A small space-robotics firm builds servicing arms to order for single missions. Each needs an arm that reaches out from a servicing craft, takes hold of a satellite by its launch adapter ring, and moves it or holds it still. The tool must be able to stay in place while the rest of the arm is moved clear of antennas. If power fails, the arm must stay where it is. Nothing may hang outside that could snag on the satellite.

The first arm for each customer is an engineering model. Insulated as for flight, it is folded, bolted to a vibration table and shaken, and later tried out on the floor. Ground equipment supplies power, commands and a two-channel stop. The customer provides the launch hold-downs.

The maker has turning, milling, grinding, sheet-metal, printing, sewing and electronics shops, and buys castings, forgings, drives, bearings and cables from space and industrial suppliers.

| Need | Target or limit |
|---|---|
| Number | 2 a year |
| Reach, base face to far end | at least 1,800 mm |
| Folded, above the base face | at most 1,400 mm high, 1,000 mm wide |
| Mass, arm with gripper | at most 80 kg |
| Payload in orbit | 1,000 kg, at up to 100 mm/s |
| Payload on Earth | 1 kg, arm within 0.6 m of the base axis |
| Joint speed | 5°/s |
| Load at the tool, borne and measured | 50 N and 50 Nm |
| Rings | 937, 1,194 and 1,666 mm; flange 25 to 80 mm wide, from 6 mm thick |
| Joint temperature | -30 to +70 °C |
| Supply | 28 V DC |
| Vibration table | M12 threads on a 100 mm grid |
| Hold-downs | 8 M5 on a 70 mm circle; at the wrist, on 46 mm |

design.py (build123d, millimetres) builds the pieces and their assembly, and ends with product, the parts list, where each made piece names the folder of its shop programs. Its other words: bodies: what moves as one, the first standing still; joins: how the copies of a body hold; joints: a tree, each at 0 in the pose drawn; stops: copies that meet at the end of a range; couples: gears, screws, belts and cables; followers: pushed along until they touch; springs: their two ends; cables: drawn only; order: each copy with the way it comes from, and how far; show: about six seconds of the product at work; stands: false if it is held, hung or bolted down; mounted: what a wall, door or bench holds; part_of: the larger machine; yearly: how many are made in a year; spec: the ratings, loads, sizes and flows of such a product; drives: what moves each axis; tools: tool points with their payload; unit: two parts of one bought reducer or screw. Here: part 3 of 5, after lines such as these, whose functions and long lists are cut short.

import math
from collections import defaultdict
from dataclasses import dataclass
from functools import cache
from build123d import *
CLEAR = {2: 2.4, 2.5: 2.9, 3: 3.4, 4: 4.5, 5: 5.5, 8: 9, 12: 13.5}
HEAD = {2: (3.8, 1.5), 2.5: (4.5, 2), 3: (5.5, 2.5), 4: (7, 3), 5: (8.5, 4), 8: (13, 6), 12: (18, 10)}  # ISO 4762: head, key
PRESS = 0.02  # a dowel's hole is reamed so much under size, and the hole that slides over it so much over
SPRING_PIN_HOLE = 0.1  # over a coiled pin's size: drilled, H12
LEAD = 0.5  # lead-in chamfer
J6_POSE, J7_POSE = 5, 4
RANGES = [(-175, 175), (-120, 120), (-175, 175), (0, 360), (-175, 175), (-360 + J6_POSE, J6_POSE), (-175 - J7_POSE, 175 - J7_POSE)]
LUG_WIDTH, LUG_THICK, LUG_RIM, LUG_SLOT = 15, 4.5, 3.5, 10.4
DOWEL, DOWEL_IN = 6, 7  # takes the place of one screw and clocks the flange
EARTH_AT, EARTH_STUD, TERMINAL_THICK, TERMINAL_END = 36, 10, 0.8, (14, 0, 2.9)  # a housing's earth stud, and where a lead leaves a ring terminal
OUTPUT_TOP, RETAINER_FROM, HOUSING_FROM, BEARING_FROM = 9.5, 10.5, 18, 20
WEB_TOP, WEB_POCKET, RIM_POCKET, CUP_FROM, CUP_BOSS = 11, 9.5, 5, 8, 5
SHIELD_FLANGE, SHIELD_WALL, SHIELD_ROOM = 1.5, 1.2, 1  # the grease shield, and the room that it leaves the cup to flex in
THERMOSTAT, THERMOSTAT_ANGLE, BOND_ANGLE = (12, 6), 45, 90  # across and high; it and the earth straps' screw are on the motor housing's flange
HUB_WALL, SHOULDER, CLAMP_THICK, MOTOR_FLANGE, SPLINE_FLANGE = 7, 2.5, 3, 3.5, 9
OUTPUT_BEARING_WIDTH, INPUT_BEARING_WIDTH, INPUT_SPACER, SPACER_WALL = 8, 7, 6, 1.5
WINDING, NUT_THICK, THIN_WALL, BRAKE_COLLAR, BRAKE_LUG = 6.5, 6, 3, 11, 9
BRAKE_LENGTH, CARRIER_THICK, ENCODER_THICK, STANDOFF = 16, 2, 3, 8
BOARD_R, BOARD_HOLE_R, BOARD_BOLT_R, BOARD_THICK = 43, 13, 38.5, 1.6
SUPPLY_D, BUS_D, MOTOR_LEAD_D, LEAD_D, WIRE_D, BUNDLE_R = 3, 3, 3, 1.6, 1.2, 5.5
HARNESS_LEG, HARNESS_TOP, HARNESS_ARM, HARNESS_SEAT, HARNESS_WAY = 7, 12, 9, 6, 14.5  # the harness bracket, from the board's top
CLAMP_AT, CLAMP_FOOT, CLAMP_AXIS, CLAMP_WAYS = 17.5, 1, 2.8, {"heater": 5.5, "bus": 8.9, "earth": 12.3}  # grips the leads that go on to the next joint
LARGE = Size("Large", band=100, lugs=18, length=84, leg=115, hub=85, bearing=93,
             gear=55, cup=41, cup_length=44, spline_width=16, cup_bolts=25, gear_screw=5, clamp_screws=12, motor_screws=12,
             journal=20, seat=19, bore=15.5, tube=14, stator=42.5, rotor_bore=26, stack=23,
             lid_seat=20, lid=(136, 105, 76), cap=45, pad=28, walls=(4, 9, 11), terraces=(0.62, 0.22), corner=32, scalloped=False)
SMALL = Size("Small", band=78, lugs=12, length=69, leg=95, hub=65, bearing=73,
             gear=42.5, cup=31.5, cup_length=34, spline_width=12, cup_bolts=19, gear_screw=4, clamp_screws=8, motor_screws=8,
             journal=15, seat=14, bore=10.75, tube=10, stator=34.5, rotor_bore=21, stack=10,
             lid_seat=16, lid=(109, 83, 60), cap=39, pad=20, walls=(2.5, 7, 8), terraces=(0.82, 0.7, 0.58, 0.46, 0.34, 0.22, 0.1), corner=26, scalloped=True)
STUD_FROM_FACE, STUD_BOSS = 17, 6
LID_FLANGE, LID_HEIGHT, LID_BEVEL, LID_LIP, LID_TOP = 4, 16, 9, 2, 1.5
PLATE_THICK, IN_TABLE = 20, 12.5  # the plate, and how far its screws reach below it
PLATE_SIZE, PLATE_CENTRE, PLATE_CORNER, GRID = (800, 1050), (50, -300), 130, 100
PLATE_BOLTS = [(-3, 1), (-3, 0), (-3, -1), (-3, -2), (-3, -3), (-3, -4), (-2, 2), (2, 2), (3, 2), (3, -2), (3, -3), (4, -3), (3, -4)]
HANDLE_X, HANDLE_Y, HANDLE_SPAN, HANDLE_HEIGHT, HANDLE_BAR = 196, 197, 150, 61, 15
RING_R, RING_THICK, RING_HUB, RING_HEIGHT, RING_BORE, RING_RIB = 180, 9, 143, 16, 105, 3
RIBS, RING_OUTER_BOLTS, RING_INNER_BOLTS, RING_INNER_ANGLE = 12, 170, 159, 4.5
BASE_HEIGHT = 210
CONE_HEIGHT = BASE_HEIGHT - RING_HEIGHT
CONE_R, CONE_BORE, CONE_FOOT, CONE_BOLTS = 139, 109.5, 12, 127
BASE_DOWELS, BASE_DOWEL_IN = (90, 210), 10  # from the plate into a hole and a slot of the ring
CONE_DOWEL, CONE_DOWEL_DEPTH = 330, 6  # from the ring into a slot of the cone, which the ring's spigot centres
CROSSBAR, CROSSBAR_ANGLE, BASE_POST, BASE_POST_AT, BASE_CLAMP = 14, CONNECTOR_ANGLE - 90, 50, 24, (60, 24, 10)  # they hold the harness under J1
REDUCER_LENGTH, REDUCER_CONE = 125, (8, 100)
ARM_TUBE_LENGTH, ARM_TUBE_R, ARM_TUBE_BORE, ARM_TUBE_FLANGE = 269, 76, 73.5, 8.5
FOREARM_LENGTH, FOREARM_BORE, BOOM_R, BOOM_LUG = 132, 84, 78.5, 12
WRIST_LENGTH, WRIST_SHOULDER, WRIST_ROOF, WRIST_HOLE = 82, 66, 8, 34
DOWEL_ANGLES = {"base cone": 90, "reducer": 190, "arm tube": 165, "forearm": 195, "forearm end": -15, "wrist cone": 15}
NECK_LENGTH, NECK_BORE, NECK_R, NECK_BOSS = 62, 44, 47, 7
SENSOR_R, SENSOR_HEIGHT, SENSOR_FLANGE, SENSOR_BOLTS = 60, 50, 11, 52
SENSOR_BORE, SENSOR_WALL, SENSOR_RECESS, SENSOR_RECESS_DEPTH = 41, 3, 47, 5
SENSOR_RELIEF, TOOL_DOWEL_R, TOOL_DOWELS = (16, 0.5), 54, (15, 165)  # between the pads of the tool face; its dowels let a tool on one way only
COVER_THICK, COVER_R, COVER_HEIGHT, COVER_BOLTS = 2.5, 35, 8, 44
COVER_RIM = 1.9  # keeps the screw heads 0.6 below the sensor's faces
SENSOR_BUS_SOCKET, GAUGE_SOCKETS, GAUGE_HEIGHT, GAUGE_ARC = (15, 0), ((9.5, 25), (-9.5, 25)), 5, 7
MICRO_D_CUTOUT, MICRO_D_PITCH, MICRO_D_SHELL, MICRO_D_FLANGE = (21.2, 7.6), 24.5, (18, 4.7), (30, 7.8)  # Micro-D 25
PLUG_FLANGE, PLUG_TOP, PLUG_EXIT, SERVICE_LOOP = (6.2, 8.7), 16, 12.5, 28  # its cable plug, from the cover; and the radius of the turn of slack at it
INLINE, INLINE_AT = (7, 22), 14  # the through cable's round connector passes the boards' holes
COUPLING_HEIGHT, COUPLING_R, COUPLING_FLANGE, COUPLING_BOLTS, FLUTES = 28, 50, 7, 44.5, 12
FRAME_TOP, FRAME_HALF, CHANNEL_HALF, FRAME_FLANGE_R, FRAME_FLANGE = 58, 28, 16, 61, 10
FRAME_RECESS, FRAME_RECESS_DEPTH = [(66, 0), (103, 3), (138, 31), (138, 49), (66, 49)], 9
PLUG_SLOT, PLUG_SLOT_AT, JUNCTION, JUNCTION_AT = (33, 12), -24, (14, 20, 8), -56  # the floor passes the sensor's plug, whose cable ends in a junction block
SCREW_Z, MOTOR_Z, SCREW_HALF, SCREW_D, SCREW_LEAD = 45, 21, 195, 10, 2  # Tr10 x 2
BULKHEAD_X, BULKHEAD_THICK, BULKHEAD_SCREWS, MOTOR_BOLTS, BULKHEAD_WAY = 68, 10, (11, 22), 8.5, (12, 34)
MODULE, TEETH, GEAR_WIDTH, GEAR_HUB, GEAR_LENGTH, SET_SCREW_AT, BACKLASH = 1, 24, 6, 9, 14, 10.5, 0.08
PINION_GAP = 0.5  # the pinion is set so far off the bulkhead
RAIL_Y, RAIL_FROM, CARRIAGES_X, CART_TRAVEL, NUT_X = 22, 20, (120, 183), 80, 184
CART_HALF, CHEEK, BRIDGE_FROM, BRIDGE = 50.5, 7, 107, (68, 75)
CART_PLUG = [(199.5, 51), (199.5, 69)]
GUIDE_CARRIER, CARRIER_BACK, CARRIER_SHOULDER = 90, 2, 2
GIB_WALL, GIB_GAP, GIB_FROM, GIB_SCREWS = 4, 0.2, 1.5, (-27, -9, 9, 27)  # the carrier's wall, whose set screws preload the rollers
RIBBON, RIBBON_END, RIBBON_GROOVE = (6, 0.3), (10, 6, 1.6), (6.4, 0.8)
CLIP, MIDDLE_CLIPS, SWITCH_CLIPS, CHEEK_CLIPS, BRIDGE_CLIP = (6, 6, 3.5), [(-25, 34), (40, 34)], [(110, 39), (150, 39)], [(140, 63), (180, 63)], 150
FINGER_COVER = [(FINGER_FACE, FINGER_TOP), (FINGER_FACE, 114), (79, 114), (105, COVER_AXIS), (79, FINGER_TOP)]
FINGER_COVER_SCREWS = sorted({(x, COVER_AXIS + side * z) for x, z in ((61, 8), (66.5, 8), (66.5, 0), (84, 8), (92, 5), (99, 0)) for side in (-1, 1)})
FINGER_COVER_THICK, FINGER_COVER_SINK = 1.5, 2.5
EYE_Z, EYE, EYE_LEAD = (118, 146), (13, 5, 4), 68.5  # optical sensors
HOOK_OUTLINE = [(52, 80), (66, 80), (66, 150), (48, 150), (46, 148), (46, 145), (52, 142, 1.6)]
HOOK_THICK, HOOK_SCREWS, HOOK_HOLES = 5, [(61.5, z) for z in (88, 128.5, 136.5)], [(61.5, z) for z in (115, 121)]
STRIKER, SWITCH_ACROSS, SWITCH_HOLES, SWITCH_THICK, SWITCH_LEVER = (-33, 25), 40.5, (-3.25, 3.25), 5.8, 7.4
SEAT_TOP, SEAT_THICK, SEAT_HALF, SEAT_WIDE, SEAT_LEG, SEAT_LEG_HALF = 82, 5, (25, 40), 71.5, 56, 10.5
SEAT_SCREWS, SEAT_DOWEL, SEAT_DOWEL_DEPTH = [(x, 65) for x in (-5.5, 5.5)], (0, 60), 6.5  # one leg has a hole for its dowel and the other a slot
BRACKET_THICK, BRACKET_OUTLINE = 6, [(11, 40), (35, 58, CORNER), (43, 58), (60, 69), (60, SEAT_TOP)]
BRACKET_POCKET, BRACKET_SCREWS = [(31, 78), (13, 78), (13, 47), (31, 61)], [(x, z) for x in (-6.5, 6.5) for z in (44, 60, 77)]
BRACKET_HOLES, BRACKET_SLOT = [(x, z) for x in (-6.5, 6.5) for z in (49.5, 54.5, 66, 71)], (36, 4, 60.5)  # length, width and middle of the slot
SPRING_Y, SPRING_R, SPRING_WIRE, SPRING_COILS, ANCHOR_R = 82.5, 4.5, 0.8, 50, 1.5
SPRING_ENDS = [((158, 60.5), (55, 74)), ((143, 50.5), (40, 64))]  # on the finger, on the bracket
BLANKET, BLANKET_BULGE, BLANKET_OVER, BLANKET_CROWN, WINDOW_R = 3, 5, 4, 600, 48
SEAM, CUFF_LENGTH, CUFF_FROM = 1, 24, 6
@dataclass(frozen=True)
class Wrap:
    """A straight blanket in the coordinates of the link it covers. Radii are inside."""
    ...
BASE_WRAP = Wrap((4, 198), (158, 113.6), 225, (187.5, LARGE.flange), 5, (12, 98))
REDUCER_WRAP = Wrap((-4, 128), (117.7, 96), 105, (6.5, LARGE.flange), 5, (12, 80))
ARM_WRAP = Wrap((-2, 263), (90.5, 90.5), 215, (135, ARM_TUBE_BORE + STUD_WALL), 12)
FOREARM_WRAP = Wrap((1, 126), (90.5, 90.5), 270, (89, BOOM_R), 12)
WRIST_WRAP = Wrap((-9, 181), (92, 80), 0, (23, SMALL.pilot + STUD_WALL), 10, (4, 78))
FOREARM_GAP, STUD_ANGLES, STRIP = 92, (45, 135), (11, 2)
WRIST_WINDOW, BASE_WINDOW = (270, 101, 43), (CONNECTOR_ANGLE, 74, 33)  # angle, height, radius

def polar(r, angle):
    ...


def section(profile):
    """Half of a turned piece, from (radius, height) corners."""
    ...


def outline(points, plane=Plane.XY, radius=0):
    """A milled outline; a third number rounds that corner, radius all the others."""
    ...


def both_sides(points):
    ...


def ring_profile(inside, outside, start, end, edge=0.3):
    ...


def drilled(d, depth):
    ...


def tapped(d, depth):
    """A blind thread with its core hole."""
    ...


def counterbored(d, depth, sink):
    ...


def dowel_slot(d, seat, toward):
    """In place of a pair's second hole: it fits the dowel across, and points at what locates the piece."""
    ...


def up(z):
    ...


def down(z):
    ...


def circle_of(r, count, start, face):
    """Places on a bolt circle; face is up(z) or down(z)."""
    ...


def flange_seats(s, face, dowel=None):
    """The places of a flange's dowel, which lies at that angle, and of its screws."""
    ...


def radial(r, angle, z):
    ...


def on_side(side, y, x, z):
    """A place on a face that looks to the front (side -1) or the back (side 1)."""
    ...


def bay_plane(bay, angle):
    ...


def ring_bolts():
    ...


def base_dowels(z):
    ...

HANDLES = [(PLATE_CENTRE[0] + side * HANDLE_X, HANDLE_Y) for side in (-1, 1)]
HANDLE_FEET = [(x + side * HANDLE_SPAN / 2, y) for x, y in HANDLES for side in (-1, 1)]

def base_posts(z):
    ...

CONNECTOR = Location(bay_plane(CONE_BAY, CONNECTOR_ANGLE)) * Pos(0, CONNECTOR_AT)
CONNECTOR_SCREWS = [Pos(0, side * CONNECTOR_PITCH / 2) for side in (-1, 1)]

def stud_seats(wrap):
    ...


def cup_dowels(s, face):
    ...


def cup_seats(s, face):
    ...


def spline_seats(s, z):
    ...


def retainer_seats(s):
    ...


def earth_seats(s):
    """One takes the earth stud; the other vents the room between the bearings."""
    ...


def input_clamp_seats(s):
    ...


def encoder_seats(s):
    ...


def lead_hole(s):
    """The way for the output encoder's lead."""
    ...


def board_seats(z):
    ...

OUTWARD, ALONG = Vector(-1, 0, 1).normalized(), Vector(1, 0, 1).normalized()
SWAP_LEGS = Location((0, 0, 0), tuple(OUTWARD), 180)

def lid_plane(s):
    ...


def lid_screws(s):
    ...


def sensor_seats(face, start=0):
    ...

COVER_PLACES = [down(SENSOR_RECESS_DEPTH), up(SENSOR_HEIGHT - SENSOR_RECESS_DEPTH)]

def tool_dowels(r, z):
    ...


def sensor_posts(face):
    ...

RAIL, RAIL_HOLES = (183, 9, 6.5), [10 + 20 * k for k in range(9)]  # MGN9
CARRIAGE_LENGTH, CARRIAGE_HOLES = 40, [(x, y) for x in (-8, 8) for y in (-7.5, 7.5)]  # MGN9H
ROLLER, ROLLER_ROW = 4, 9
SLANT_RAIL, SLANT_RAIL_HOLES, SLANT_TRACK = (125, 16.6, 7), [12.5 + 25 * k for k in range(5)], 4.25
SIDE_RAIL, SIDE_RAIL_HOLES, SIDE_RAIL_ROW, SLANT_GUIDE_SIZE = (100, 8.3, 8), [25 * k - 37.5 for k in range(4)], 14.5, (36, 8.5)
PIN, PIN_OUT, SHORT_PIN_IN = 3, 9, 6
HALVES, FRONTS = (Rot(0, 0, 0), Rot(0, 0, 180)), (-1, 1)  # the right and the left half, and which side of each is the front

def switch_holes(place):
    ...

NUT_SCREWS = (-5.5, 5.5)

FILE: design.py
def guide_carrier_section():
    half, top = SLANT_GUIDE_SIZE[0] / 2, SLANT_GUIDE_SIZE[1]
    return outline([(-half - CARRIER_SHOULDER, top - CARRIER_SHOULDER), (-half, top - CARRIER_SHOULDER), (-half, top), (half + GIB_GAP, top), (half + GIB_GAP, GIB_FROM),
                    (half + GIB_WALL, GIB_FROM), (half + GIB_WALL, top + CARRIER_BACK), (-half - CARRIER_SHOULDER, top + CARRIER_BACK)], Plane.YZ)


GIB_SEATS = [on_side(1, SLANT_GUIDE_SIZE[0] / 2 + GIB_WALL, x, SLANT_TRACK) for x in GIB_SCREWS]


def make_guide_carrier():
    """Holds a finger's two side rails together, one against its shoulder and one against four set screws. These are set until the play is gone, and again after wear,
    and then the rails' screws are tightened. It expands like the guide."""
    with BuildPart() as carrier:
        extrude(guide_carrier_section(), GUIDE_CARRIER / 2, both=True)
        with Locations([(x, side * SIDE_RAIL_ROW, SLANT_GUIDE_SIZE[1] + CARRIER_BACK) for x in SIDE_RAIL_HOLES for side in (-1, 1)]):
            drilled(CLEAR[4], CARRIER_BACK)
        with Locations(GIB_SEATS):
            drilled(3, GIB_WALL)
    return carrier.part


def make_finger_cover():
    with BuildPart() as cover:
        extrude(offset(outline(FINGER_COVER, radius=2), -0.3, mode=Mode.PRIVATE), FINGER_COVER_THICK)
        with Locations([(*p, FINGER_COVER_THICK) for p in FINGER_COVER_SCREWS]):
            drilled(CLEAR[2], FINGER_COVER_THICK)
    return cover.part


def make_hook():
    """Coated with a PTFE dry film: it slides down the ring's side under the jaw's force."""
    with BuildPart() as hook:
        extrude(outline(HOOK_OUTLINE), HOOK_THICK)
        with Locations([(*p, HOOK_THICK) for p in HOOK_SCREWS]):
            drilled(CLEAR[3], HOOK_THICK)
        with Locations([(*p, HOOK_THICK) for p in HOOK_HOLES]):
            drilled(CLEAR[2], HOOK_THICK)
    return hook.part


SEAT_DOWELS = [half * Pos(*SEAT_DOWEL) * down(FRAME_FLANGE) for half in HALVES]


def make_seat():
    """The table that the ring is pulled onto, on two legs."""
    x, y = SEAT_HALF
    table = [(SEAT_LEG_HALF, -SEAT_WIDE), (SEAT_LEG_HALF, -y, 6.5), (x, -y), (x, y), (SEAT_LEG_HALF, y, 6.5), (SEAT_LEG_HALF, SEAT_WIDE)]
    with BuildPart() as seat:
        extrude(outline(both_sides(table), Plane.XY.offset(SEAT_TOP)), -SEAT_THICK)
        with Locations([half * Pos(0, SEAT_LEG, FRAME_FLANGE) for half in HALVES]):
            Box(2 * SEAT_LEG_HALF, SEAT_WIDE - SEAT_LEG, SEAT_TOP - FRAME_FLANGE, align=(Align.CENTER, Align.MIN, Align.MIN))
        for half in HALVES:
            with BuildSketch(Plane(half * on_side(-1, SEAT_WIDE, 0, 29))):
                RectangleRounded(13, 20, 3.2)
            extrude(amount=-12, mode=Mode.SUBTRACT)
            with Locations([half * Pos(*p) * down(FRAME_FLANGE) for p in SEAT_SCREWS]):
                tapped(3, 6.8)
            with Locations([half * on_side(-1, SEAT_WIDE, *p) for p in BRACKET_SCREWS]):
                tapped(3, 6)
        hole, slot = SEAT_DOWELS
        with Locations(hole):
            drilled(PIN + PRESS, SEAT_DOWEL_DEPTH)
        extrude(dowel_slot(PIN, slot, hole), SEAT_DOWEL_DEPTH, mode=Mode.SUBTRACT)
    return seat.part

def make_seat_bracket():
    with BuildPart() as bracket:
        extrude(outline(both_sides(BRACKET_OUTLINE)), BRACKET_THICK)
        for side in (-1, 1):
            extrude(outline([(side * x, z) for x, z in BRACKET_POCKET], Plane.XY.offset(BRACKET_THICK), 1.6), -4, mode=Mode.SUBTRACT)
        with BuildSketch(Plane.XY.offset(BRACKET_THICK)):
            with Locations((0, BRACKET_SLOT[2])):
                SlotOverall(*BRACKET_SLOT[:2], rotation=90)
        extrude(amount=-2, mode=Mode.SUBTRACT)
        with Locations([(*p, BRACKET_THICK) for p in BRACKET_SCREWS]):
            counterbored(3, BRACKET_THICK, 3)
        with Locations([(*p, BRACKET_THICK) for p in BRACKET_HOLES]):
            drilled(CLEAR[2], BRACKET_THICK)
        with Locations([(side * x, z, BRACKET_THICK) for _, (x, z) in SPRING_ENDS for side in (-1, 1)]):
            drilled(3, BRACKET_THICK)
    return bracket.part


SPRING_LENGTH = math.dist(*SPRING_ENDS[0]) - 2 * ANCHOR_R


def make_finger_spring():
    with BuildPart() as spring:
        with BuildSketch():
            Circle(SPRING_R)
            Circle(SPRING_R - SPRING_WIRE, mode=Mode.SUBTRACT)
        extrude(amount=SPRING_LENGTH)
    return spring.part


# ---- bought parts of the gripper

def make_rail():
    length, width, height = RAIL
    with BuildPart() as rail:
        Box(*RAIL, align=(Align.MIN, Align.CENTER, Align.MIN))
        with Locations([(0, side * width / 2, height - 2) for side in (-1, 1)]):
            Box(2 * length, 1.6, 1.4, mode=Mode.SUBTRACT)
        with Locations([(x, 0, height) for x in RAIL_HOLES]):
            drilled(3.5, height)
            drilled(6, height - 3)
    return rail.part


def make_centre_rail():
    length, _, height = SLANT_RAIL
    with BuildPart() as rail:
        Box(*SLANT_RAIL, align=(Align.MIN, Align.CENTER, Align.MIN))
        with Locations([(length / 2, side * ROLLER_ROW, SLANT_TRACK) for side in (-1, 1)]):
            Box(length, ROLLER + 0.06, ROLLER + 0.06, rotation=(45, 0, 0), mode=Mode.SUBTRACT)
        with Locations([(x, 0, height) for x in SLANT_RAIL_HOLES]):
            drilled(3.5, height)
            drilled(6, height - 3)
        with Locations([(x, y, SLANT_TRACK) for x in (0, length) for y in (-3.5, 3.5)]):
            Cylinder(2.5, 5, rotation=(0, 90, 0))  # the end screws
    return rail.part


def make_carriage():
    _, width, height = RAIL
    with BuildPart() as carriage:
        with Locations(up(BRIDGE[0] - FRAME_TOP)):
            Box(CARRIAGE_LENGTH, 20, 8, align=(Align.CENTER, Align.CENTER, Align.MAX))
        Box(CARRIAGE_LENGTH, width + 0.06, 2 * height + 0.06, mode=Mode.SUBTRACT)
        with Locations([(0, side * (width / 2 + 0.03), height - 2) for side in (-1, 1)]):
            Box(CARRIAGE_LENGTH, 1.6, 1.34)
        with Locations([(*p, BRIDGE[0] - FRAME_TOP) for p in CARRIAGE_HOLES]):
            drilled(3, 4)
    return carriage.part


SIDE_RAIL_SEATS = [Pos(x, SIDE_RAIL_ROW, SLANT_GUIDE_SIZE[1]) for x in SIDE_RAIL_HOLES]


def make_side_rail():
    """Drawn with its cage of rollers, which runs in the centre rail's track."""
    (length, _, height), (width, top) = SIDE_RAIL, SLANT_GUIDE_SIZE
    with BuildPart() as rail:
        with Locations((0, width / 2, top)):
            Box(*SIDE_RAIL, align=(Align.CENTER, Align.MAX, Align.MAX))
        with Locations((0, ROLLER_ROW, SLANT_TRACK)):
            Box(length, ROLLER, ROLLER, rotation=(45, 0, 0))
        with Locations(SIDE_RAIL_SEATS):
            drilled(4, height)
    return rail.part


def make_lead_screw():
    with BuildPart() as screw:
        revolve(section([(0, -SCREW_HALF), (5, -SCREW_HALF, 1), (5, SCREW_HALF, 1), (0, SCREW_HALF)]), Axis.Z)
        with Locations([radial(SCREW_D / 2, 0, side * (BULKHEAD_X + BULKHEAD_THICK + SET_SCREW_AT)) for side in (-1, 1)]):
            drilled(PIN + PRESS, SCREW_D)
    return screw.part


def make_lead_nut():
    with BuildPart() as nut:
        with Locations(up(BRIDGE[0] - SCREW_Z)):
            Box(20, 15, BRIDGE[0] - SCREW_Z + 7.5, align=(Align.CENTER, Align.CENTER, Align.MAX))
        Cylinder(5.03, 20, rotation=(0, 90, 0), mode=Mode.SUBTRACT)
        with Locations([(x, 0, BRIDGE[0] - SCREW_Z) for x in NUT_SCREWS]):
            drilled(4, 11)
    return nut.part


def make_set_collar():
    with BuildPart() as collar:
        revolve(section([(5.01, 0), (6.3, 0), (6.3, 6), (GEAR_HUB, 6, LEAD), (GEAR_HUB, GEAR_LENGTH, LEAD), (5.01, GEAR_LENGTH)]), Axis.Z)
        with Locations(radial(GEAR_HUB, 0, SET_SCREW_AT)):
            drilled(PIN - PRESS, 2 * GEAR_HUB)
    return collar.part


def make_gear_motor():
    with BuildPart() as motor:
        revolve(section([(0, -75), (11, -75, 1), (11, 0, LEAD), (4.98, 0), (4.98, 2, 0.3), (3.03, 2), (3.03, -8), (4, -8), (4, -11), (0, -11)]), Axis.Z)
        with Locations([(0, side * MOTOR_BOLTS) for side in (-1, 1)]):
            drilled(2, 5)
    return motor.part


def make_gear_motor_shaft():
    end = BULKHEAD_THICK + GEAR_LENGTH
    with BuildPart() as shaft:
        revolve(section([(0, -10.97), (3.97, -10.97), (3.97, -8.03), (2.99, -8.03), (2.99, end, LEAD), (0, end)]), Axis.Z)
        with Locations((3, 0, end)):
            Box(1, 6, 16, mode=Mode.SUBTRACT)
    return shaft.part


def make_limit_switch():
    with BuildPart() as switch:
        with BuildSketch():
            Rectangle(12.8, 6.5, align=(Align.CENTER, Align.MIN))
            with Locations([(x, 1.5) for x in SWITCH_HOLES]):
                Circle(1.1, mode=Mode.SUBTRACT)
        extrude(amount=SWITCH_THICK)
        extrude(outline([(-5, 6), (-4, 6), (-4, 7), (17.5, 7), (17.5, SWITCH_LEVER), (-5, SWITCH_LEVER)], Plane.XY.offset(1)), SWITCH_THICK - 2)  # the lever, pressed 1 past where it switches
    return switch.part


def make_optical_sensor():
    with BuildPart() as eye:
        Box(*EYE, align=(Align.MIN, Align.CENTER, Align.MIN))
    return eye.part


def make_cart_plug():
    """Joins a finger's sensors to the harness; its ear lies on the cheek."""
    with BuildPart() as plug:
        with BuildSketch(Plane.XY.offset(-CHEEK)):
            with Locations((4.5, 0)):
                RectangleRounded(7, 28, 2, align=(Align.MIN, Align.CENTER))
        extrude(amount=CHEEK + 3)
        with Locations((1.5, 0)):
            Box(10, 25, 3, align=(Align.CENTER, Align.CENTER, Align.MIN))
        with Locations([(0, z - 60, 3) for _, z in CART_PLUG]):
            drilled(CLEAR[2.5], 3)
    return plug.part


def make_ribbon_end():
    """The stiffened end of a ribbon, with solder pads for the fixed lead."""
    with BuildPart() as end:
        with BuildSketch():
            SlotOverall(*RIBBON_END[:2])
            Circle(CLEAR[2.5] / 2, mode=Mode.SUBTRACT)
        extrude(amount=RIBBON_END[2])
    return end.part


def make_lead_clip():
    with BuildPart() as clip:
        Box(*CLIP, align=(Align.CENTER, Align.CENTER, Align.MIN))
        Box(CLIP[0], LEAD_D + 0.2, 2 * LEAD_D, mode=Mode.SUBTRACT)
    return clip.part


def make_junction_block():
    with BuildPart() as block:
        with BuildSketch():
            RectangleRounded(*JUNCTION[:2], 1.5)
        extrude(amount=JUNCTION[2])
    return block.part


def make_spring_anchor(height):
    neck = height - SPRING_R
    with BuildPart() as anchor:
        revolve(section([(0, -5), (1.5, -5, 0.3), (1.5, 0), (3, 0), (3, neck - 0.2), (ANCHOR_R, neck - 0.2), (ANCHOR_R, height + SPRING_R + 0.1),
                         (3, height + SPRING_R + 0.1), (3, height + SPRING_R + 1.2, 0.4), (0, height + SPRING_R + 1.2)]), Axis.Z)
    return anchor.part


# ================================================================ blankets: the inside face is drawn, and thickened outward

def elbow_wrap(s, more=0):
    """The room inside an elbow's blanket."""
    r, end = s.flange + more, s.leg + BLANKET_OVER
    bulge = BLANKET_BULGE
    with BuildPart() as room:
        with BuildSketch(Plane.XY.offset(-end)):
            with Locations((2 * r - bulge, 0)):
                SlotCenterToCenter(4 * r, 2 * r)
        extrude(amount=3 * end)
        with BuildSketch(Plane.YZ.offset(end)):
            with Locations((0, bulge - 2 * r)):
                SlotCenterToCenter(4 * r, 2 * r, rotation=90)
        extrude(amount=-3 * end, mode=Mode.INTERSECT)
        with BuildSketch(Plane(OUTWARD * -(end + r) / math.sqrt(2), (0, -1, 0), -ALONG)):
            RectangleRounded(2 * r, 6 * r, round(0.58 * r), align=(Align.CENTER, Align.MIN))
        extrude(amount=2 * end, both=True, mode=Mode.INTERSECT)
        with Locations(Pos(OUTWARD * (s.cap - BLANKET_CROWN)) * Rot(90, 0, 0)):
            Cylinder(BLANKET_CROWN, 4 * r, rotation=(0, 0, -45), mode=Mode.INTERSECT)
    return room.part


def is_cap(face):
    return face.geom_type == GeomType.CYLINDER and face.normal_at().dot(OUTWARD) > 0.95


ELBOW_SIDES = {"side": (False, "A"), "window side": (True, "B"), "wrist side": (True, "A")}  # whether it has a window, and the leg with its stud
FRONT_SIDES = ["side", "window side", "window side", "side", "side", "wrist side"]


def blanket_stud(s, kind):
    return (s.leg - STUD_FROM_FACE, 0) if ELBOW_SIDES[kind][1] == "B" else (0, STUD_FROM_FACE - s.leg)


@cache
def blanket_side_skin(s, kind):
    end = s.leg + BLANKET_OVER
    dart = s.dart
    with BuildPart() as room:
        add(elbow_wrap(s))
        with BuildSketch(Plane.XY.offset(BLANKET_BULGE)):  # leg A's wall runs on into the dart
            with Locations((-BLANKET_BULGE, 0)):
                Circle(s.flange)
                Rectangle(dart, s.flange, align=Align.MAX, mode=Mode.INTERSECT)
        extrude(amount=dart)
    faces = [f for f in room.faces() if not is_cap(f) and f.center().Y < 1 and (f.geom_type == GeomType.CYLINDER or f.center().Y < 0.1 - s.flange)]
    with BuildPart() as cuts:
        with BuildSketch(Plane.XZ):
            with Locations(blanket_stud(s, kind)):
                Circle(CLEAR[4] / 2)
            with Locations((-BLANKET_BULGE, BLANKET_BULGE)):
                Circle(2)
                Rectangle(SEAM, dart + SEAM, align=(Align.CENTER, Align.MIN))
            with Locations((-BLANKET_BULGE, BLANKET_BULGE + dart)):
                Rectangle(dart + 5, SEAM, align=(Align.MAX, Align.MIN))
            if ELBOW_SIDES[kind][0]:
                with Locations((s.pad, -s.pad)):
                    Circle(WINDOW_R)
            with Locations((end, -end)):
                Rectangle(40, 40, rotation=45)  # left open in the crook
        extrude(amount=2 * s.flange)
        Box(4 * end, 2 * s.flange, 4 * end, align=(Align.CENTER, Align.MIN, Align.CENTER))
    return Shell((Shell(faces) - cuts.part).faces())


@cache
def blanket_cap_skin(s):
    return Shell([f for f in elbow_wrap(s, 1).faces() if is_cap(f)])


@cache
def wrap_skin(wrap, gap=SEAM, window=None):
    """A cylinder, or a cone folded over its ribs; open along the closure."""
    (z0, z1), (r0, r1) = wrap.z, wrap.r
    with BuildPart() as room:
        if not wrap.folds:
            with Locations(up(z0) * Rot(0, 0, wrap.seam)):
                Cylinder(r0, z1 - z0, align=(Align.CENTER, Align.CENTER, Align.MIN))
        else:
            slope = (r1 - r0) / (z1 - z0)
            with BuildSketch(Plane.XY.offset(z0 - 10)):
                RegularPolygon(r0 - 10 * slope, wrap.folds[0], major_radius=False)
            extrude(amount=z1 - z0 + 20, taper=math.degrees(math.atan(-slope)))
            fillet([e for e in room.edges() if e.length > z1 - z0], wrap.folds[1])
            with Locations(up(z0)):
                Box(400, 400, z1 - z0, align=(Align.CENTER, Align.CENTER, Align.MIN), mode=Mode.INTERSECT)
    with BuildPart() as cuts:
        with Locations(Rot(0, 0, wrap.seam)):
            Box(200, gap, 800, align=(Align.MIN, Align.CENTER, Align.CENTER))
        if wrap.spacer:
            with Locations(stud_seats(wrap)):
                Cylinder(CLEAR[4] / 2, 60)
        if window:
            with Locations(radial(r0, *window[:2])):
                Cylinder(window[2], 100)
    return Shell((Shell([f for f in room.faces() if abs(f.normal_at().Z) < 0.9]) - cuts.part).faces())


CUFF_WRAP = Wrap((0, CUFF_LENGTH), (ARM_WRAP.r[0] + BLANKET,) * 2, 90, (0, 0), 0)
SKINS = {"Base blanket": lambda: wrap_skin(BASE_WRAP, window=BASE_WINDOW), "Reducer blanket": lambda: wrap_skin(REDUCER_WRAP),
         "Upper arm blanket": lambda: wrap_skin(ARM_WRAP), "Forearm blanket": lambda: wrap_skin(FOREARM_WRAP, FOREARM_GAP),
         "Wrist blanket": lambda: wrap_skin(WRIST_WRAP, window=WRIST_WINDOW), "Blanket cuff": lambda: wrap_skin(CUFF_WRAP),
         "Large blanket side": lambda: blanket_side_skin(LARGE, "side"), "Large blanket window side": lambda: blanket_side_skin(LARGE, "window side"),
         "Small blanket side": lambda: blanket_side_skin(SMALL, "side"), "Small blanket window side": lambda: blanket_side_skin(SMALL, "window side"),
         "Small blanket wrist side": lambda: blanket_side_skin(SMALL, "wrist side"),
         "Large blanket cap": lambda: blanket_cap_skin(LARGE), "Small blanket cap": lambda: blanket_cap_skin(SMALL)}


def make_blanket(name):
    with BuildPart() as blanket:
        add(Solid.thicken(SKINS[name](), BLANKET), clean=False)
    return blanket.part


def strip_place(wrap):
    (z0, z1), (r0, r1) = wrap.z, map(wrap.crest, wrap.r)
    return Location(bay_plane(((z0, r0, 0), (z1, r1, 0)), wrap.seam)) * up(BLANKET - 0.5)  # stitched down


def make_closure(wrap):
    with BuildPart() as strip:
        Box(STRIP[0], math.dist(*zip(wrap.z, wrap.r)) - 8, STRIP[1], align=(Align.CENTER, Align.MIN, Align.MIN))
    return strip.part


# ================================================================ standard parts

def hex_socket(key, top, depth):
    with BuildSketch(Plane.XY.offset(top - depth)) as sketch:
        RegularPolygon(key / 2, 6, major_radius=False)
    return sketch.sketch


def make_screw(d, length):
    """ISO 4762."""
    head, key = HEAD[d]
    with BuildPart() as screw:
        revolve(section([(0, -length), (d / 2, -length, 0.12 * d), (d / 2, 0), (head / 2, 0), (head / 2, d, 0.1 * d), (0, d)]), Axis.Z)
        extrude(hex_socket(key, d, 0.55 * d), d, mode=Mode.SUBTRACT)
    return screw.part


def make_button_screw(length):
    """ISO 7380 M4."""
    with BuildPart() as screw:
        revolve(section([(0, -length), (2, -length, 0.48), (2, 0), (3.8, 0), (3.8, 0.33), (3.45, 0.88), (1.55, 2.2), (0, 2.2)]), Axis.Z)
        extrude(hex_socket(2.5, 2.2, 1.3), 2, mode=Mode.SUBTRACT)
    return screw.part


def make_countersunk_screw(length):
    """ISO 10642 M8."""
    with BuildPart() as screw:
        revolve(section([(0, -length), (4, -length, 0.8), (4, -4.96), (8.96, 0), (0, 0)]), Axis.Z)
        extrude(hex_socket(5, 0, 3.8), 4, mode=Mode.SUBTRACT)
    return screw.part


def make_set_screw(length):
    """ISO 4026 M3."""
    with BuildPart() as screw:
        revolve(section([(0, -length), (1.5, -length, 0.36), (1.5, 0), (0, 0)]), Axis.Z)
        extrude(hex_socket(1.5, 0, 1.56), 2, mode=Mode.SUBTRACT)
    return screw.part


def make_dowel(d, length):
    with BuildPart() as dowel:
        revolve(section([(0, 0), (d / 2, 0, d / 10), (d / 2, length, d / 10), (0, length)]), Axis.Z)
    return dowel.part


def make_spring_pin(d, length):
    """ISO 8748, coiled; drawn nearly as small as its holes squeeze it."""
    with BuildPart() as pin:
        revolve(section(ring_profile(d / 6, (d + SPRING_PIN_HOLE) / 2 + PRESS, 0, length, d / 10)), Axis.Z)
    return pin.part


def make_sleeve(bore, outside, length):
    with BuildPart() as sleeve:
        with BuildSketch():
            Circle(outside / 2)
            Circle(bore / 2, mode=Mode.SUBTRACT)
        extrude(amount=length)
    return sleeve.part


def make_standoff(d, stud, height=STANDOFF, across=None, bore=None, deep=6):
    with BuildPart() as standoff:
        extrude(hex_socket(across or d + 2, 0, 0), height)
        revolve(section([(0, -stud), (d / 2, -stud, 0.3), (d / 2, 0), (0, 0)]), Axis.Z)
        with Locations(up(height)):
            drilled(bore or d, min(deep, height - 1))
    return standoff.part


def make_ring_terminal():
    end, _, axis = TERMINAL_END
    with BuildPart() as terminal:
        with BuildSketch():
            Circle(4)
            Rectangle(8, 3, align=(Align.MIN, Align.CENTER))
            Circle(2.15, mode=Mode.SUBTRACT)
        extrude(amount=TERMINAL_THICK)
        with BuildSketch(Plane.YZ.offset(end)):
            with Locations((0, axis)):
                Circle(2.3)
        extrude(amount=-9)
    return terminal.part


def make_handle():
    half = HANDLE_SPAN / 2
    with BuildPart() as handle:
        with BuildLine(Plane.XZ) as bow:
            FilletPolyline((-half, 0), (-half, HANDLE_HEIGHT), (half, HANDLE_HEIGHT), (half, 0), radius=20)
        with BuildSketch():
            with Locations((-half, 0)):
                Circle(HANDLE_BAR / 2)
        sweep(path=bow.line)
        with Locations([Pos(side * half, 0) * down(0) for side in (-1, 1)]):
            drilled(8, 17)
    return handle.part


def make_connector(rear, shell, flange, pitch, d, depth):
    """A panel connector whose flange lies on z = 0; its rear body passes the panel."""
    with BuildPart() as connector:
        with BuildSketch():
            RectangleRounded(*rear, min(rear) / 6)
        extrude(amount=-depth)
        with BuildSketch():
            RectangleRounded(*shell, min(shell) / 3)
        extrude(amount=7)
        with BuildSketch():
            RectangleRounded(*flange, 1)
        extrude(amount=1.5)
        with Locations([(side * pitch / 2, 0, 1.5) for side in (-1, 1)]):
            drilled(CLEAR[d], 1.5)
    return connector.part


def make_sensor_plug():
    """As it sits on its socket, whose flange lies on z = 0; the cable leaves its hood to the side."""
    (start, end), (length, width) = PLUG_FLANGE, MICRO_D_SHELL
    with BuildPart() as plug:
        with BuildSketch(Plane.XY.offset(2.5)):
            RectangleRounded(length + 1.6, MICRO_D_FLANGE[1], 2)
        extrude(amount=PLUG_TOP - 2.5)
        with BuildSketch(Plane.XY.offset(start)):
            RectangleRounded(*MICRO_D_FLANGE, 1)
        extrude(amount=end - start)
        with BuildSketch():
            RectangleRounded(length + 0.1, width + 0.1, width / 3)
        extrude(amount=7.1, mode=Mode.SUBTRACT)
        with Locations(circle_of(MICRO_D_PITCH / 2, 2, 0, up(end))):
            drilled(CLEAR[2], end - start)
    return plug.part


def make_inline_connector():
    """Both halves, mated; it lies on a flat."""
    d, length = INLINE
    with BuildPart() as connector:
        with Locations(up(d / 2 - 0.5)):
            Cylinder(d / 2, length, rotation=(0, 90, 0))
        split(bisect_by=Plane.XY, keep=Keep.TOP)
    return connector.part


def make_test_plug():
    with BuildPart() as plug:
        extrude(outline([(0, -10), (24, -4), (24, 4), (0, 10)], radius=2), 12.5)
        Box(1, 31, 12.5, align=(Align.CENTER, Align.CENTER, Align.MIN))
        with BuildSketch(Plane.YZ):
            with Locations((0, 6.25)):
                RectangleRounded(17, 8.4, 2.6)
        extrude(amount=-6.5)
    return plug.part


# ================================================================ the arm in its pose

PLATE_AT, PLATE_TOP = up(IN_TABLE), IN_TABLE + PLATE_THICK
J2_HEIGHT = PLATE_TOP + BASE_HEIGHT + LARGE.length + LARGE.leg
UPPER_ARM = LARGE.leg + LARGE.length + REDUCER_LENGTH + ARM_TUBE_LENGTH + SMALL.leg
FOREARM = 2 * SMALL.leg + SMALL.length + FOREARM_LENGTH
LARGE_OFFSET, SMALL_OFFSET = 2 * LARGE.leg + LARGE.length, 2 * SMALL.leg + SMALL.length
LINKS = ["base", "shoulder", "upper root", "upper arm", "elbow", "forearm", "wrist", "hand"]
SIZES = [LARGE] * 3 + [SMALL] * 4

# The crossings of the axes, each turned so that its elbow's legs point to the joints beside it.
CORNERS = [Pos(0, 0, J2_HEIGHT),
           Pos(LARGE_OFFSET, 0, J2_HEIGHT) * Rot(0, 180, 0),
           Pos(LARGE_OFFSET, 0, J2_HEIGHT + UPPER_ARM) * Rot(0, 90, 0),
           Pos(LARGE_OFFSET - SMALL_OFFSET, 0, J2_HEIGHT + UPPER_ARM),
           Pos(LARGE_OFFSET - SMALL_OFFSET, 0, J2_HEIGHT + UPPER_ARM - FOREARM) * Rot(0, 180, 0),
           Pos(LARGE_OFFSET - 2 * SMALL_OFFSET, 0, J2_HEIGHT + UPPER_ARM - FOREARM) * Rot(-J6_POSE, 0, 0) * Rot(0, -90, 0)]
PAD_IN_FRONT = [False, True, True, False, False, True]
ENTERED_BY_A = [True, False, False, False, True, True]
TURNS = [CORNERS[k] if ENTERED_BY_A[k] else CORNERS[k] * SWAP_LEGS for k in range(6)]  # entered by leg A, left by leg B


def leg_b(k):
    return TURNS[k] * Pos(SIZES[k + 1].leg, 0, 0) * Rot(0, 90, 0)


def facing_front(place):
    return place if direction(place, (0, 1, 0))[1] > 0 else place * Rot(0, 0, 180)


def direction(place, way=(0, 0, 1)):
    return [round(v, 6) for v in (place * Pos(*way)).position - place.position]


def point(place, at=(0, 0, 0)):
    return [round(v, 3) for v in (place * Pos(*at)).position]


def elbow_place(k):
    return CORNERS[k] if PAD_IN_FRONT[k] else CORNERS[k] * SWAP_LEGS


def elbow_dowels(s):
    """In the faces of leg A and leg B, at the crook."""
    x, y = polar(s.bolts, s.half_pitch)
    return [Pos(x, y) * down(-s.leg), Pos(s.leg, y, -x) * Rot(0, 90, 0)]


def clocked(k, frame, link, level):
    """Turns one side of joint k about its axis, until its dowel hole lies on the dowel of a link: an elbow's number, or the name of a boom's flange."""
    if isinstance(link, str):
        return frame * Rot(0, 0, DOWEL_ANGLES[link] - SIZES[k].half_pitch)
    x, y, _ = min(((frame.inverse() * elbow_place(link) * dowel).position for dowel in elbow_dowels(SIZES[k])), key=lambda at: abs(at.Z - level))
    return frame * Rot(0, 0, round(math.degrees(math.atan2(y, x))) - SIZES[k].half_pitch)


# Each joint's axis at its output face, and the same turned for the pose with the link after it; then its output shaft and its housing on their dowels.
FACES = [up(PLATE_TOP + BASE_HEIGHT), leg_b(0) * Rot(0, 0, 180), facing_front(leg_b(1)), leg_b(2), facing_front(leg_b(3)), leg_b(4), facing_front(leg_b(5))]
POSED = [place * Rot(0, 0, angle) for place, angle in zip(FACES, (0, 0, 0, 0, 0, J6_POSE, J7_POSE))]
OUTPUTS = [clocked(k, FACES[k], link, 0) for k, link in enumerate(("base cone", 0, 1, 2, 3, 4, 5))]
HOUSINGS = [clocked(k, POSED[k], link, SIZES[k].length) for k, link in enumerate((0, 1, "reducer", 3, "forearm", 5, "wrist cone"))]
TWISTS = [-sum(limits) / 2 for limits in RANGES]  # the harness lies untwisted in the middle of each range


def spine():
    """The middle of the bundle: where it enters each joint, and where that joint's grommet grips it."""
    entries, grips = [FACES[0]], []
    for k, s in enumerate(SIZES):
        if k:
            before, after = Vector(direction(grips[-1])), Vector(direction(FACES[k]))
            across = Vector(direction(grips[-1], (1, 0, 0))).rotate(Axis((0, 0, 0), before.cross(after)), 90)
            entries.append(Location(Plane(FACES[k].position, across, after)))
        grips.append(entries[k] * up(s.board_at + BOARD_THICK + HARNESS_TOP) * Rot(0, 0, TWISTS[k]))
    return entries, grips


ENTRIES, GRIPS = spine()
BASE_CONE_AT = up(PLATE_TOP + RING_HEIGHT)
BASE_CLAMP_AT = up(PLATE_TOP + RING_THICK + BASE_POST) * Rot(0, 0, CROSSBAR_ANGLE)
BASE_GRIP = up(PLATE_TOP + RING_THICK + BASE_POST + BASE_CLAMP[2])
REDUCER_AT = POSED[2] * up(LARGE.length)
ARM_TUBE_AT = REDUCER_AT * up(REDUCER_LENGTH)
FOREARM_AT = POSED[4] * up(SMALL.length)
WRIST_AT = POSED[6] * up(SMALL.length)
NECK_AT = WRIST_AT * up(WRIST_LENGTH)
SENSOR_AT = NECK_AT * up(NECK_LENGTH)
SENSOR_BOARDS = [SENSOR_AT * up(SENSOR_RECESS_DEPTH + STANDOFF + k * (STANDOFF + BOARD_THICK)) * Rot(0, 0, 120 * k) for k in range(3)]
COUPLING_AT = SENSOR_AT * up(SENSOR_HEIGHT)
GRIPPER_AT = COUPLING_AT * up(COUPLING_HEIGHT)
GRIPPER_BOARD_AT = NECK_AT * up(2 + STANDOFF)
TEST_PLUG_AT = Pos(-262, -88, PLATE_TOP)
BONDED_BLANKETS, STUDS_AT_CROOK = (1, 3, 4, 5), (1, 5)

PLACES, BODIES, JOINS, NAMED, BLANKET_TERMINALS = defaultdict(list), defaultdict(list), [], {}, {}


class Steps(list):
    """An order of assembly. Each step notes its copies' places and bodies."""

    def copies(self, piece, body, places):
        names = []
        for place in places if isinstance(places, list) else [places]:
            PLACES[piece].append(place)
            names.append(f"{piece}-{len(PLACES[piece])}")
        BODIES[body] += names
        return names

    def move(self, names, way, travel):
        self.append({"put": names, "from": way, "travel": travel} if self else {"put": names})
        return names[0]

    def put(self, piece, body, places, way=None, travel=0):
        return self.move(self.copies(piece, body, places), way, travel)

    def unit(self, parts, place, way, travel):
        """The fixed and the moving part of one bought unit."""
        names = [self.copies(piece, body, place)[0] for piece, body in parts]
        self.move(names, way, travel)
        return names

    def screws(self, piece, body, frame, seats, travel=None):
        """Screws, studs or pins that go in along their own axes."""
        by_way = defaultdict(list)
        for seat in seats:
            by_way[tuple(round(v, 4) + 0 for v in direction(frame * seat))].append(frame * seat)
        names = []
        for places in by_way.values():
            names += self.copies(piece, body, places)
            self.move(names[-len(places):], direction(places[0]), travel or float(piece.rpartition("x")[2]) + 2)
        return names

    def screws_from_side(self, piece, body, frame, seats, lift):
        """Screws with something in line above them: they come in from the front or the back, and then go down their holes."""
        for side in (-1, 1):
            if places := [frame * seat for seat in seats if math.copysign(1, seat.position.Y) == side]:
                path = [[lift * v for v in direction(places[0])], [40 * v for v in direction(frame, (0, side, 0))]]
                self.append({"put": self.copies(piece, body, places), "path": path})

    def pins(self, piece, body, frame, seats, host):
        names = self.screws(piece, body, frame, seats)
        JOINS.extend([name, host, "press"] for name in names)
        return names

    def group(self, name, steps, way, travel):
        self.append({"group": name, "steps": steps})
        self.append({"put": ["@" + name], "from": way, "travel": travel})


def bearing_pair(steps, s, pair, frame, levels, inner_body, outer_body, way):
    """Two angular contact bearings back to back, spread by their spacers."""
    first, spacers, second = (frame * up(z) for z in levels)
    rings = [(f"{s.name} {pair} bearing inner ring", inner_body), (f"{s.name} {pair} bearing outer ring", outer_body)]
    steps.unit(rings, first, way, 70)
    steps.put(f"{s.name} {pair} inner spacer", inner_body, spacers, way, 70)
    steps.put(f"{s.name} {pair} outer spacer", outer_body, spacers, way, 70)
    steps.unit(rings, second, way, 70)


def controller(steps, body, frame, z, screws=4):
    way = direction(frame)
    steps.screws("Standoff M3x10", body, frame, board_seats(z))
    steps.put("Controller", body, frame * up(z + STANDOFF), way, 20)
    steps.screws("Screw M3x6", body, frame, circle_of(BOARD_BOLT_R, screws, 135, up(z + STANDOFF + BOARD_THICK)))


def brake_name(k):
    return "Tool roll brake" if k == 6 else f"{SIZES[k].name} brake"


def thermostat_place(k):
    return HOUSINGS[k] * Rot(0, 0, THERMOSTAT_ANGLE) * Pos(SIZES[k].waist + THERMOSTAT[0], 0, SIZES[k].length)


def fit_strap_terminals(steps, body, seat, count, screw):
    """Under one screw, the ends of the earth strap that arrives and of the one that goes on. Their barrels lie along the seat's y and -y."""
    places = [seat * up(n * TERMINAL_THICK) * Rot(0, 0, 90 - 180 * n) for n in range(count)]
    for place in places:
        steps.put("Ring terminal", body, place, direction(seat), 10)
    steps.screws(screw, body, seat, [up(count * TERMINAL_THICK)])
    return places


def drive_cartridge(k):
    """Motor, input bearings, the whole gear, brake, encoders and controller, on the motor housing.
    Cup and circular spline are meshed first; the wave generator enters the two last, in plain sight, while its shaft is turned by hand."""
    s, at, link, rotor, steps, shaft = SIZES[k], HOUSINGS[k], LINKS[k + 1], f"J{k + 1} rotor", Steps(), Steps()
    rear, front = direction(at), direction(at, (0, 0, -1))
    housing = steps.put(f"{s.name} motor housing", link, at)
    JOINS.append([steps.put("Lead bush", link, at * lead_hole(s) * up(-MOTOR_FLANGE), rear, 10), housing, "press"])
    heater = steps.put(f"{s.name} heater", link, at, direction(at, (0, 1, 0)), 70)
    JOINS.append([steps.put("Thermostat", link, thermostat_place(k), rear, 10), housing, "glue"])
    stator = steps.put(f"{s.name} stator", link, at, rear, 40)
    input_shaft = shaft.put(f"{s.name} input shaft", rotor, at)
    magnets = shaft.put(f"{s.name} rotor", rotor, at, rear, 60)
    steps.group(f"J{k + 1} rotor shaft", shaft, rear, 100)
    bearing_pair(steps, s, "input", at, (s.journal_to - INPUT_BEARING_WIDTH, s.journal_from + INPUT_BEARING_WIDTH, s.journal_from), rotor, link, front)
    steps.put(f"{s.name} input clamp", link, at, front, 40)
    steps.screws("Screw M3x8", link, at, input_clamp_seats(s))
    generator = steps.put(f"{s.name} wave generator", rotor, at, front, 40)
    steps.put(f"{s.name} lock nut", rotor, at * up(s.gear_from - NUT_THICK), front, 10)
    gear = Steps()
    cup = gear.put(f"{s.name} flexspline", LINKS[k], OUTPUTS[k])
    gear.put(f"{s.name} circular spline", link, at, rear, 20)
    steps.group(f"J{k + 1} gear", gear, front, 30)
    steps.put(f"{s.name} gear shield", link, at, front, 35)
    steps.screws(f"Screw M{s.gear_screw}x{5 * s.gear_screw}", link, at, spline_seats(s, s.gear_from - SHIELD_FLANGE))
    steps.put(f"{s.name} output encoder", link, at, front, 60)
    steps.screws("Screw M3x10", link, at, encoder_seats(s))
    steps.unit([(brake_name(k), link), (f"{brake_name(k)} disc", rotor)], at, rear, 35)
    steps.screws("Screw M3x20", link, at, circle_of(s.brake_bolts, 4, 0, up(s.carrier_at - 3)))
    steps.put("Board carrier", link, at * up(s.carrier_at), rear, 20)
    steps.put(f"{s.name} input encoder", link, at, rear, 20)
    ring = steps.put(f"{s.name} input encoder ring", rotor, at, rear, 10)
    controller(steps, link, at, s.encoder_at + ENCODER_THICK, screws=2)
    JOINS.extend([[heater, housing, "glue"], [stator, housing, "glue"], [magnets, input_shaft, "glue"], [ring, input_shaft, "glue"]])
    NAMED[k] = {"motor": [stator, magnets], "generator": generator, "cup": cup}
    return steps

def fit_joint(order, k):
    """A whole joint, built aside and then bolted by its output flange to the link before it."""
    s, out, at, before, link, steps = SIZES[k], OUTPUTS[k], HOUSINGS[k], LINKS[k], LINKS[k + 1], Steps()
    rear = direction(at)
    shaft = steps.put(f"{s.name} output shaft", before, out)
    steps.put(f"{s.name} retainer", link, at, rear, 60)
    bearing_pair(steps, s, "output", at, (BEARING_FROM, BEARING_FROM + OUTPUT_BEARING_WIDTH, s.bearing_to - OUTPUT_BEARING_WIDTH), before, link, rear)
    steps.put(f"{s.name} output clamp", before, out, rear, 10)
    steps.put(f"{s.name} output encoder ring", before, out, rear, 10)
    steps.screws("Screw M3x10", before, out, circle_of(s.clamp_bolts, s.clamp_screws, 0, up(s.bearing_to + CLAMP_THICK + 2)))
    JOINS.append([steps.put(f"{s.name} cable tube", before, out, rear, 80), shaft, "glue"])
    steps.put(f"{s.name} housing", link, at, rear, 130)
    steps.screws("Screw M5x12", link, at, retainer_seats(s))
    steps.group(f"J{k + 1} drive", drive_cartridge(k), rear, 150)
    bond, *others = circle_of(s.motor_bolts, s.motor_screws, BOND_ANGLE, up(s.length))
    steps.screws("Screw M4x10", link, at, others)
    NAMED[k]["straps"] = fit_strap_terminals(steps, link, at * bond * Rot(0, 0, BOND_ANGLE), 1 if k == 6 else 2, "Screw M4x12")
    # The screws draw the cup's boss onto the web first, so that driving the coiled pins loads no diaphragm.
    steps.screws(f"Screw M{s.gear_screw}x16", before, out, cup_seats(s, down(0)))
    pins = steps.pins(f"Spring pin {s.gear_screw}x12", before, out, cup_dowels(s, down(CUP_FROM + CUP_BOSS)), shaft)
    JOINS.extend([pin, NAMED[k]["cup"], "press"] for pin in pins)
    on_board = at * up(s.board_at + BOARD_THICK) * Rot(0, 0, 45)
    bracket = steps.put(f"{s.name} harness bracket", link, on_board, rear, 15)
    steps.screws("Screw M3x12", link, on_board, circle_of(BOARD_BOLT_R, 2, 0, up(HARNESS_SEAT)))
    NAMED[k]["clamp"] = on_board * Pos(CLAMP_AT, 0, HARNESS_TOP)
    steps.put("Lead clamp", link, NAMED[k]["clamp"], rear, 10)
    steps.screws("Screw M2.5x6", link, NAMED[k]["clamp"], [up(CLAMP_FOOT)])
    JOINS.append([steps.put("Harness grommet", link, GRIPS[k], rear, 10), bracket, "press"])
    JOINS.append([steps.put(f"{s.name} harness bush", before, out, direction(out, (0, 0, -1)), 10), shaft, "press"])
    order.group(f"J{k + 1}", steps, rear, 15)
    order.screws_from_side("Screw M5x12", before, out, flange_seats(s, up(LUG_THICK))[1], 40.5)


def fit_earth_stud(order, k):
    seat, link = HOUSINGS[k] * earth_seats(SIZES[k])[k in STUDS_AT_CROOK], LINKS[k + 1]
    order.screws("Earth stud", link, seat, [up(0)], 8)
    NAMED[k]["earth"] = seat * up(EARTH_STUD) * Rot(0, 0, 180)
    order.put("Ring terminal", link, NAMED[k]["earth"], direction(seat), 10)
    order.screws("Screw M4x6", link, seat, [up(EARTH_STUD + TERMINAL_THICK)])


def dowelled(piece, body, place, dowels):
    """A link with the dowels of its flanges."""
    steps = Steps()
    steps.pins("Pin 6x12", body, place, [dowel * up(-DOWEL_IN) for dowel in dowels], steps.put(piece, body, place))
    return steps


def elbow(k):
    s = SIZES[k + 1]
    return dowelled(f"{s.name} elbow", LINKS[k + 1], elbow_place(k), elbow_dowels(s))


def fit_link(order, k, link):
    """The link that goes over joint k's motor and is screwed to its housing."""
    s = SIZES[k]
    order.group(f"link on J{k + 1}", link, direction(HOUSINGS[k]), 100)
    order.screws_from_side("Screw M5x12", LINKS[k + 1], HOUSINGS[k], flange_seats(s, down(s.length - LUG_THICK))[1], 22.5)


def fit_lid(order, k):
    s, link = SIZES[k + 1], LINKS[k + 1]
    seat = elbow_place(k) * Location(lid_plane(s))
    order.put(f"{s.name} lid", link, seat, direction(seat), 20)
    order.screws_from_side("Screw M3x10", link, seat, [Pos(*p, LID_FLANGE) for p in lid_screws(s)], 25)


def fit_base(order):
    z = (0, 0, 1)
    plate = order.put("Test plate", "base", PLATE_AT)
    order.pins("Pin 6x24", "base", PLATE_AT, base_dowels(PLATE_THICK - BASE_DOWEL_IN), plate)
    order.put("Handle", "base", [Pos(*p, PLATE_TOP) for p in HANDLES], z, 10)
    order.screws("Handle screw M8x35", "base", PLATE_AT, [Pos(*p) * down(0.04) for p in HANDLE_FEET], 40)
    bolts = [Pos(i * GRID, j * GRID, PLATE_TOP) for i, j in PLATE_BOLTS]
    order.put("Washer M12", "base", bolts, z, 10)
    order.screws_from_side("Table screw M12x35", "base", up(2.5), bolts, 35.3)
    order.group("base ring", dowelled("Base ring", "base", up(PLATE_TOP), [Pos(*polar(CONE_BOLTS, CONE_DOWEL), RING_HEIGHT)]), z, 30)
    order.screws("Screw M8x25", "base", up(PLATE_TOP + RING_THICK), [Pos(*p) for p in ring_bolts()])
    order.screws("Base post", "base", up(PLATE_TOP), base_posts(RING_THICK), 12)
    clamp = order.put("Base clamp", "base", BASE_CLAMP_AT, z, 10)
    NAMED["base"] = {"straps": [fit_strap_terminals(order, "base", BASE_CLAMP_AT * seat, 1, "Screw M4x16")[0] for seat in circle_of(BASE_POST_AT, 2, 180, up(BASE_CLAMP[2]))]}
    JOINS.append([order.put("Harness grommet", "base", BASE_GRIP, z, 10), clamp, "press"])
    dowel, _ = flange_seats(LARGE, up(CONE_HEIGHT), DOWEL_ANGLES["base cone"])
    order.group("base cone", dowelled("Base cone", "base", BASE_CONE_AT, [dowel]), z, 30)
    order.screws("Screw M8x25", "base", BASE_CONE_AT, circle_of(CONE_BOLTS, RIBS, 180 / RIBS, up(CONE_FOOT)))
    socket = BASE_CONE_AT * CONNECTOR
    order.put("Base connector", "base", socket * Rot(0, 0, 90), direction(socket), 60)
    order.screws("Base jackpost", "base", socket * up(1.5), CONNECTOR_SCREWS, 8)
    JOINS.append([order.put("Test plug", "base", TEST_PLUG_AT, z, 10), "Test plate-1", "rests"])


SENSOR_CONNECTORS = [SENSOR_AT * place * up(COVER_HEIGHT) for place in COVER_PLACES]
INLINE_PLACE = SENSOR_CONNECTORS[1] * Pos(0, INLINE_AT) * down(-COVER_THICK)


def fit_sensor_plug(steps, connector):
    """Plugged and screwed in the open: its cable's turn of slack lets the two sides stand 120 apart, and coils up as they close."""
    steps.put("Sensor plug", "hand", connector, direction(connector), 10)
    steps.screws("Screw M2x5", "hand", connector, circle_of(MICRO_D_PITCH / 2, 2, 0, up(PLUG_FLANGE[1])), 15)


def fit_sensor(order):
    steps, rear = Steps(), direction(SENSOR_AT)
    body = steps.put("Sensor body", "hand", SENSOR_AT)
    for angle in range(30, 360, 60):
        at = SENSOR_AT * Rot(0, 0, angle - GAUGE_ARC / 2)
        JOINS.append([steps.put("Strain gauge", "hand", at, direction(at, (1, 0, 0)), 25), body, "glue"])
    steps.pins("Pin 4x12", "hand", SENSOR_AT, tool_dowels(TOOL_DOWEL_R, SENSOR_HEIGHT - 7), body)
    for end, cover_place in zip(("lower", "upper"), COVER_PLACES):
        at, cover = SENSOR_AT * cover_place, Steps()
        plate = cover.put("Sensor cover", "hand", at)
        if end == "upper":  # the through cable comes up through the boards, and is plugged here before the cover closes
            JOINS.append([cover.put("In-line connector", "hand", INLINE_PLACE, direction(INLINE_PLACE), 10), plate, "glue"])
        cover.put("Sensor connector", "hand", at * up(COVER_HEIGHT), direction(at), 15)
        cover.screws("Sensor jackpost", "hand", at, circle_of(MICRO_D_PITCH / 2, 2, 0, up(COVER_HEIGHT + 1.5)), 6)
        steps.group(f"{end} sensor cover", cover, direction(at), 50)
        steps.screws("Screw M2.5x6", "hand", at, circle_of(COVER_BOLTS, 4, 45, up(COVER_RIM)))
        if end == "lower":
            for board in SENSOR_BOARDS:  # each is plugged from above before the next covers it
                steps.screws("Sensor post M2.5x5", "hand", board, sensor_posts(up(-STANDOFF)), 55)
                steps.put("Sensor board", "hand", board, rear, 45)
            steps.screws("Screw M2.5x6", "hand", board, sensor_posts(up(BOARD_THICK)), 25)
    fit_sensor_plug(steps, SENSOR_CONNECTORS[0])
    order.group("force sensor", steps, rear, 25)
    order.screws("Screw M5x20", "hand", SENSOR_AT, sensor_seats(up(SENSOR_FLANGE)), 65)


ACROSS = Location(Plane((0, 0, 0), (0, 1, 0), (1, 0, 0)))  # z along the lead screw, y up
SCREW_AT = GRIPPER_AT * up(SCREW_Z) * ACROSS
MOTOR_AT = GRIPPER_AT * Pos(BULKHEAD_X, 0, MOTOR_Z) * ACROSS
SIDES = ("right", "left")


def fit_screw_drive(order):
    steps, right, left = Steps(), direction(GRIPPER_AT, (1, 0, 0)), direction(GRIPPER_AT, (-1, 0, 0))
    hubs = [SCREW_AT * turn * up(BULKHEAD_X + BULKHEAD_THICK) for turn in (Rot(0, 0, 0), Rot(180, 0, 0))]
    pinion_at = MOTOR_AT * Rot(0, 0, 180 / TEETH)
    screw = steps.put("Lead screw", "lead screw", SCREW_AT)
    for half, front, way in zip(HALVES, FRONTS, (right, left)):
        at = GRIPPER_AT * half * Pos(BULKHEAD_X, 0, 0) * ACROSS
        bulkhead = steps.put("Bulkhead", "hand", at, way, 130)
        JOINS.append([steps.put("Guard tube", "hand", at * Pos(front * BULKHEAD_WAY[0], BULKHEAD_WAY[1]), way, 15), bulkhead, "glue"])
        steps.unit([("Screw bearing inner ring", "lead screw"), ("Screw bearing outer ring", "hand")], at * Pos(0, SCREW_Z, BULKHEAD_THICK - 5), way, 130)
    motor = steps.copies("Gear motor", "hand", MOTOR_AT) + steps.copies("Gear motor shaft", "pinion", pinion_at)
    steps.move(motor, left, 30)
    steps.screws("Screw M2x10", "hand", MOTOR_AT, [Pos(0, side * MOTOR_BOLTS, BULKHEAD_THICK - 4) for side in (-1, 1)])
    on_shaft = pinion_at * up(BULKHEAD_THICK + PINION_GAP)
    pinion = steps.put("Pinion", "pinion", on_shaft, right, 20)
    steps.screws("Set screw M3x6", "pinion", on_shaft, [radial(8.5, 0, SET_SCREW_AT)])
    gear = steps.put("Screw gear", "lead screw", hubs[0], right, 130)
    collar = steps.put("Set collar", "lead screw", hubs[1], left, 130)
    for hub, host in zip(hubs, (gear, collar)):
        steps.pins("Pin 3x16", "lead screw", hub, [radial(-8, 0, SET_SCREW_AT)], host)
    nuts = [steps.put(f"{hand} nut", f"{side} cart", GRIPPER_AT * half * Pos(NUT_X, 0, SCREW_Z), way, 30)
            for hand, side, half, way in zip(("Right-hand", "Left-hand"), SIDES, HALVES, (right, left))]
    order.group("screw drive", steps, direction(GRIPPER_AT), 70)
    wall = FRAME_HALF - FRAME_RECESS_DEPTH
    for half in HALVES:
        order.screws("Screw M4x10", "hand", GRIPPER_AT * half, [on_side(side, wall, BULKHEAD_X + BULKHEAD_THICK / 2, z) for z in BULKHEAD_SCREWS for side in (-1, 1)])
    NAMED["grip"] = {"motor": motor, "screw": screw, "nuts": nuts, "gears": [pinion, gear]}


def lane(side, y, thick):
    """Lays a flat piece, drawn in x and z, between y and y + thick in front (side -1) or behind (side 1)."""
    return Location(Plane.XZ.offset(y if side < 0 else -y - thick))


def fit_switch(order, body, frame, side, y, place):
    order.put("Limit switch", body, frame * lane(side, y, SWITCH_THICK) * place, direction(frame, (0, side, 0)), 20)
    order.screws("Screw M2x10", body, frame, [on_side(side, y + SWITCH_THICK, *p) for p in switch_holes(place)])


def fit_ribbon_end(order, body, seat):
    order.put("Ribbon end", body, seat, direction(seat), 5)
    order.screws("Screw M2.5x6", body, seat, [up(RIBBON_END[2])])


def fit_clips(order, body, frame, seats, host):
    JOINS.extend([name, host, "glue"] for name in order.screws("Lead clip", body, frame, seats, 5))


def inside(side, y, x, z):
    """A place on the inner face of a wall."""
    return on_side(side, y, x, z) * down(0)


BRIDGE_CLIPS = [Pos(BRIDGE_CLIP, side * (CART_HALF - CHEEK - CLIP[1] / 2 - 0.5), BRIDGE[1]) for side in (-1, 1)]
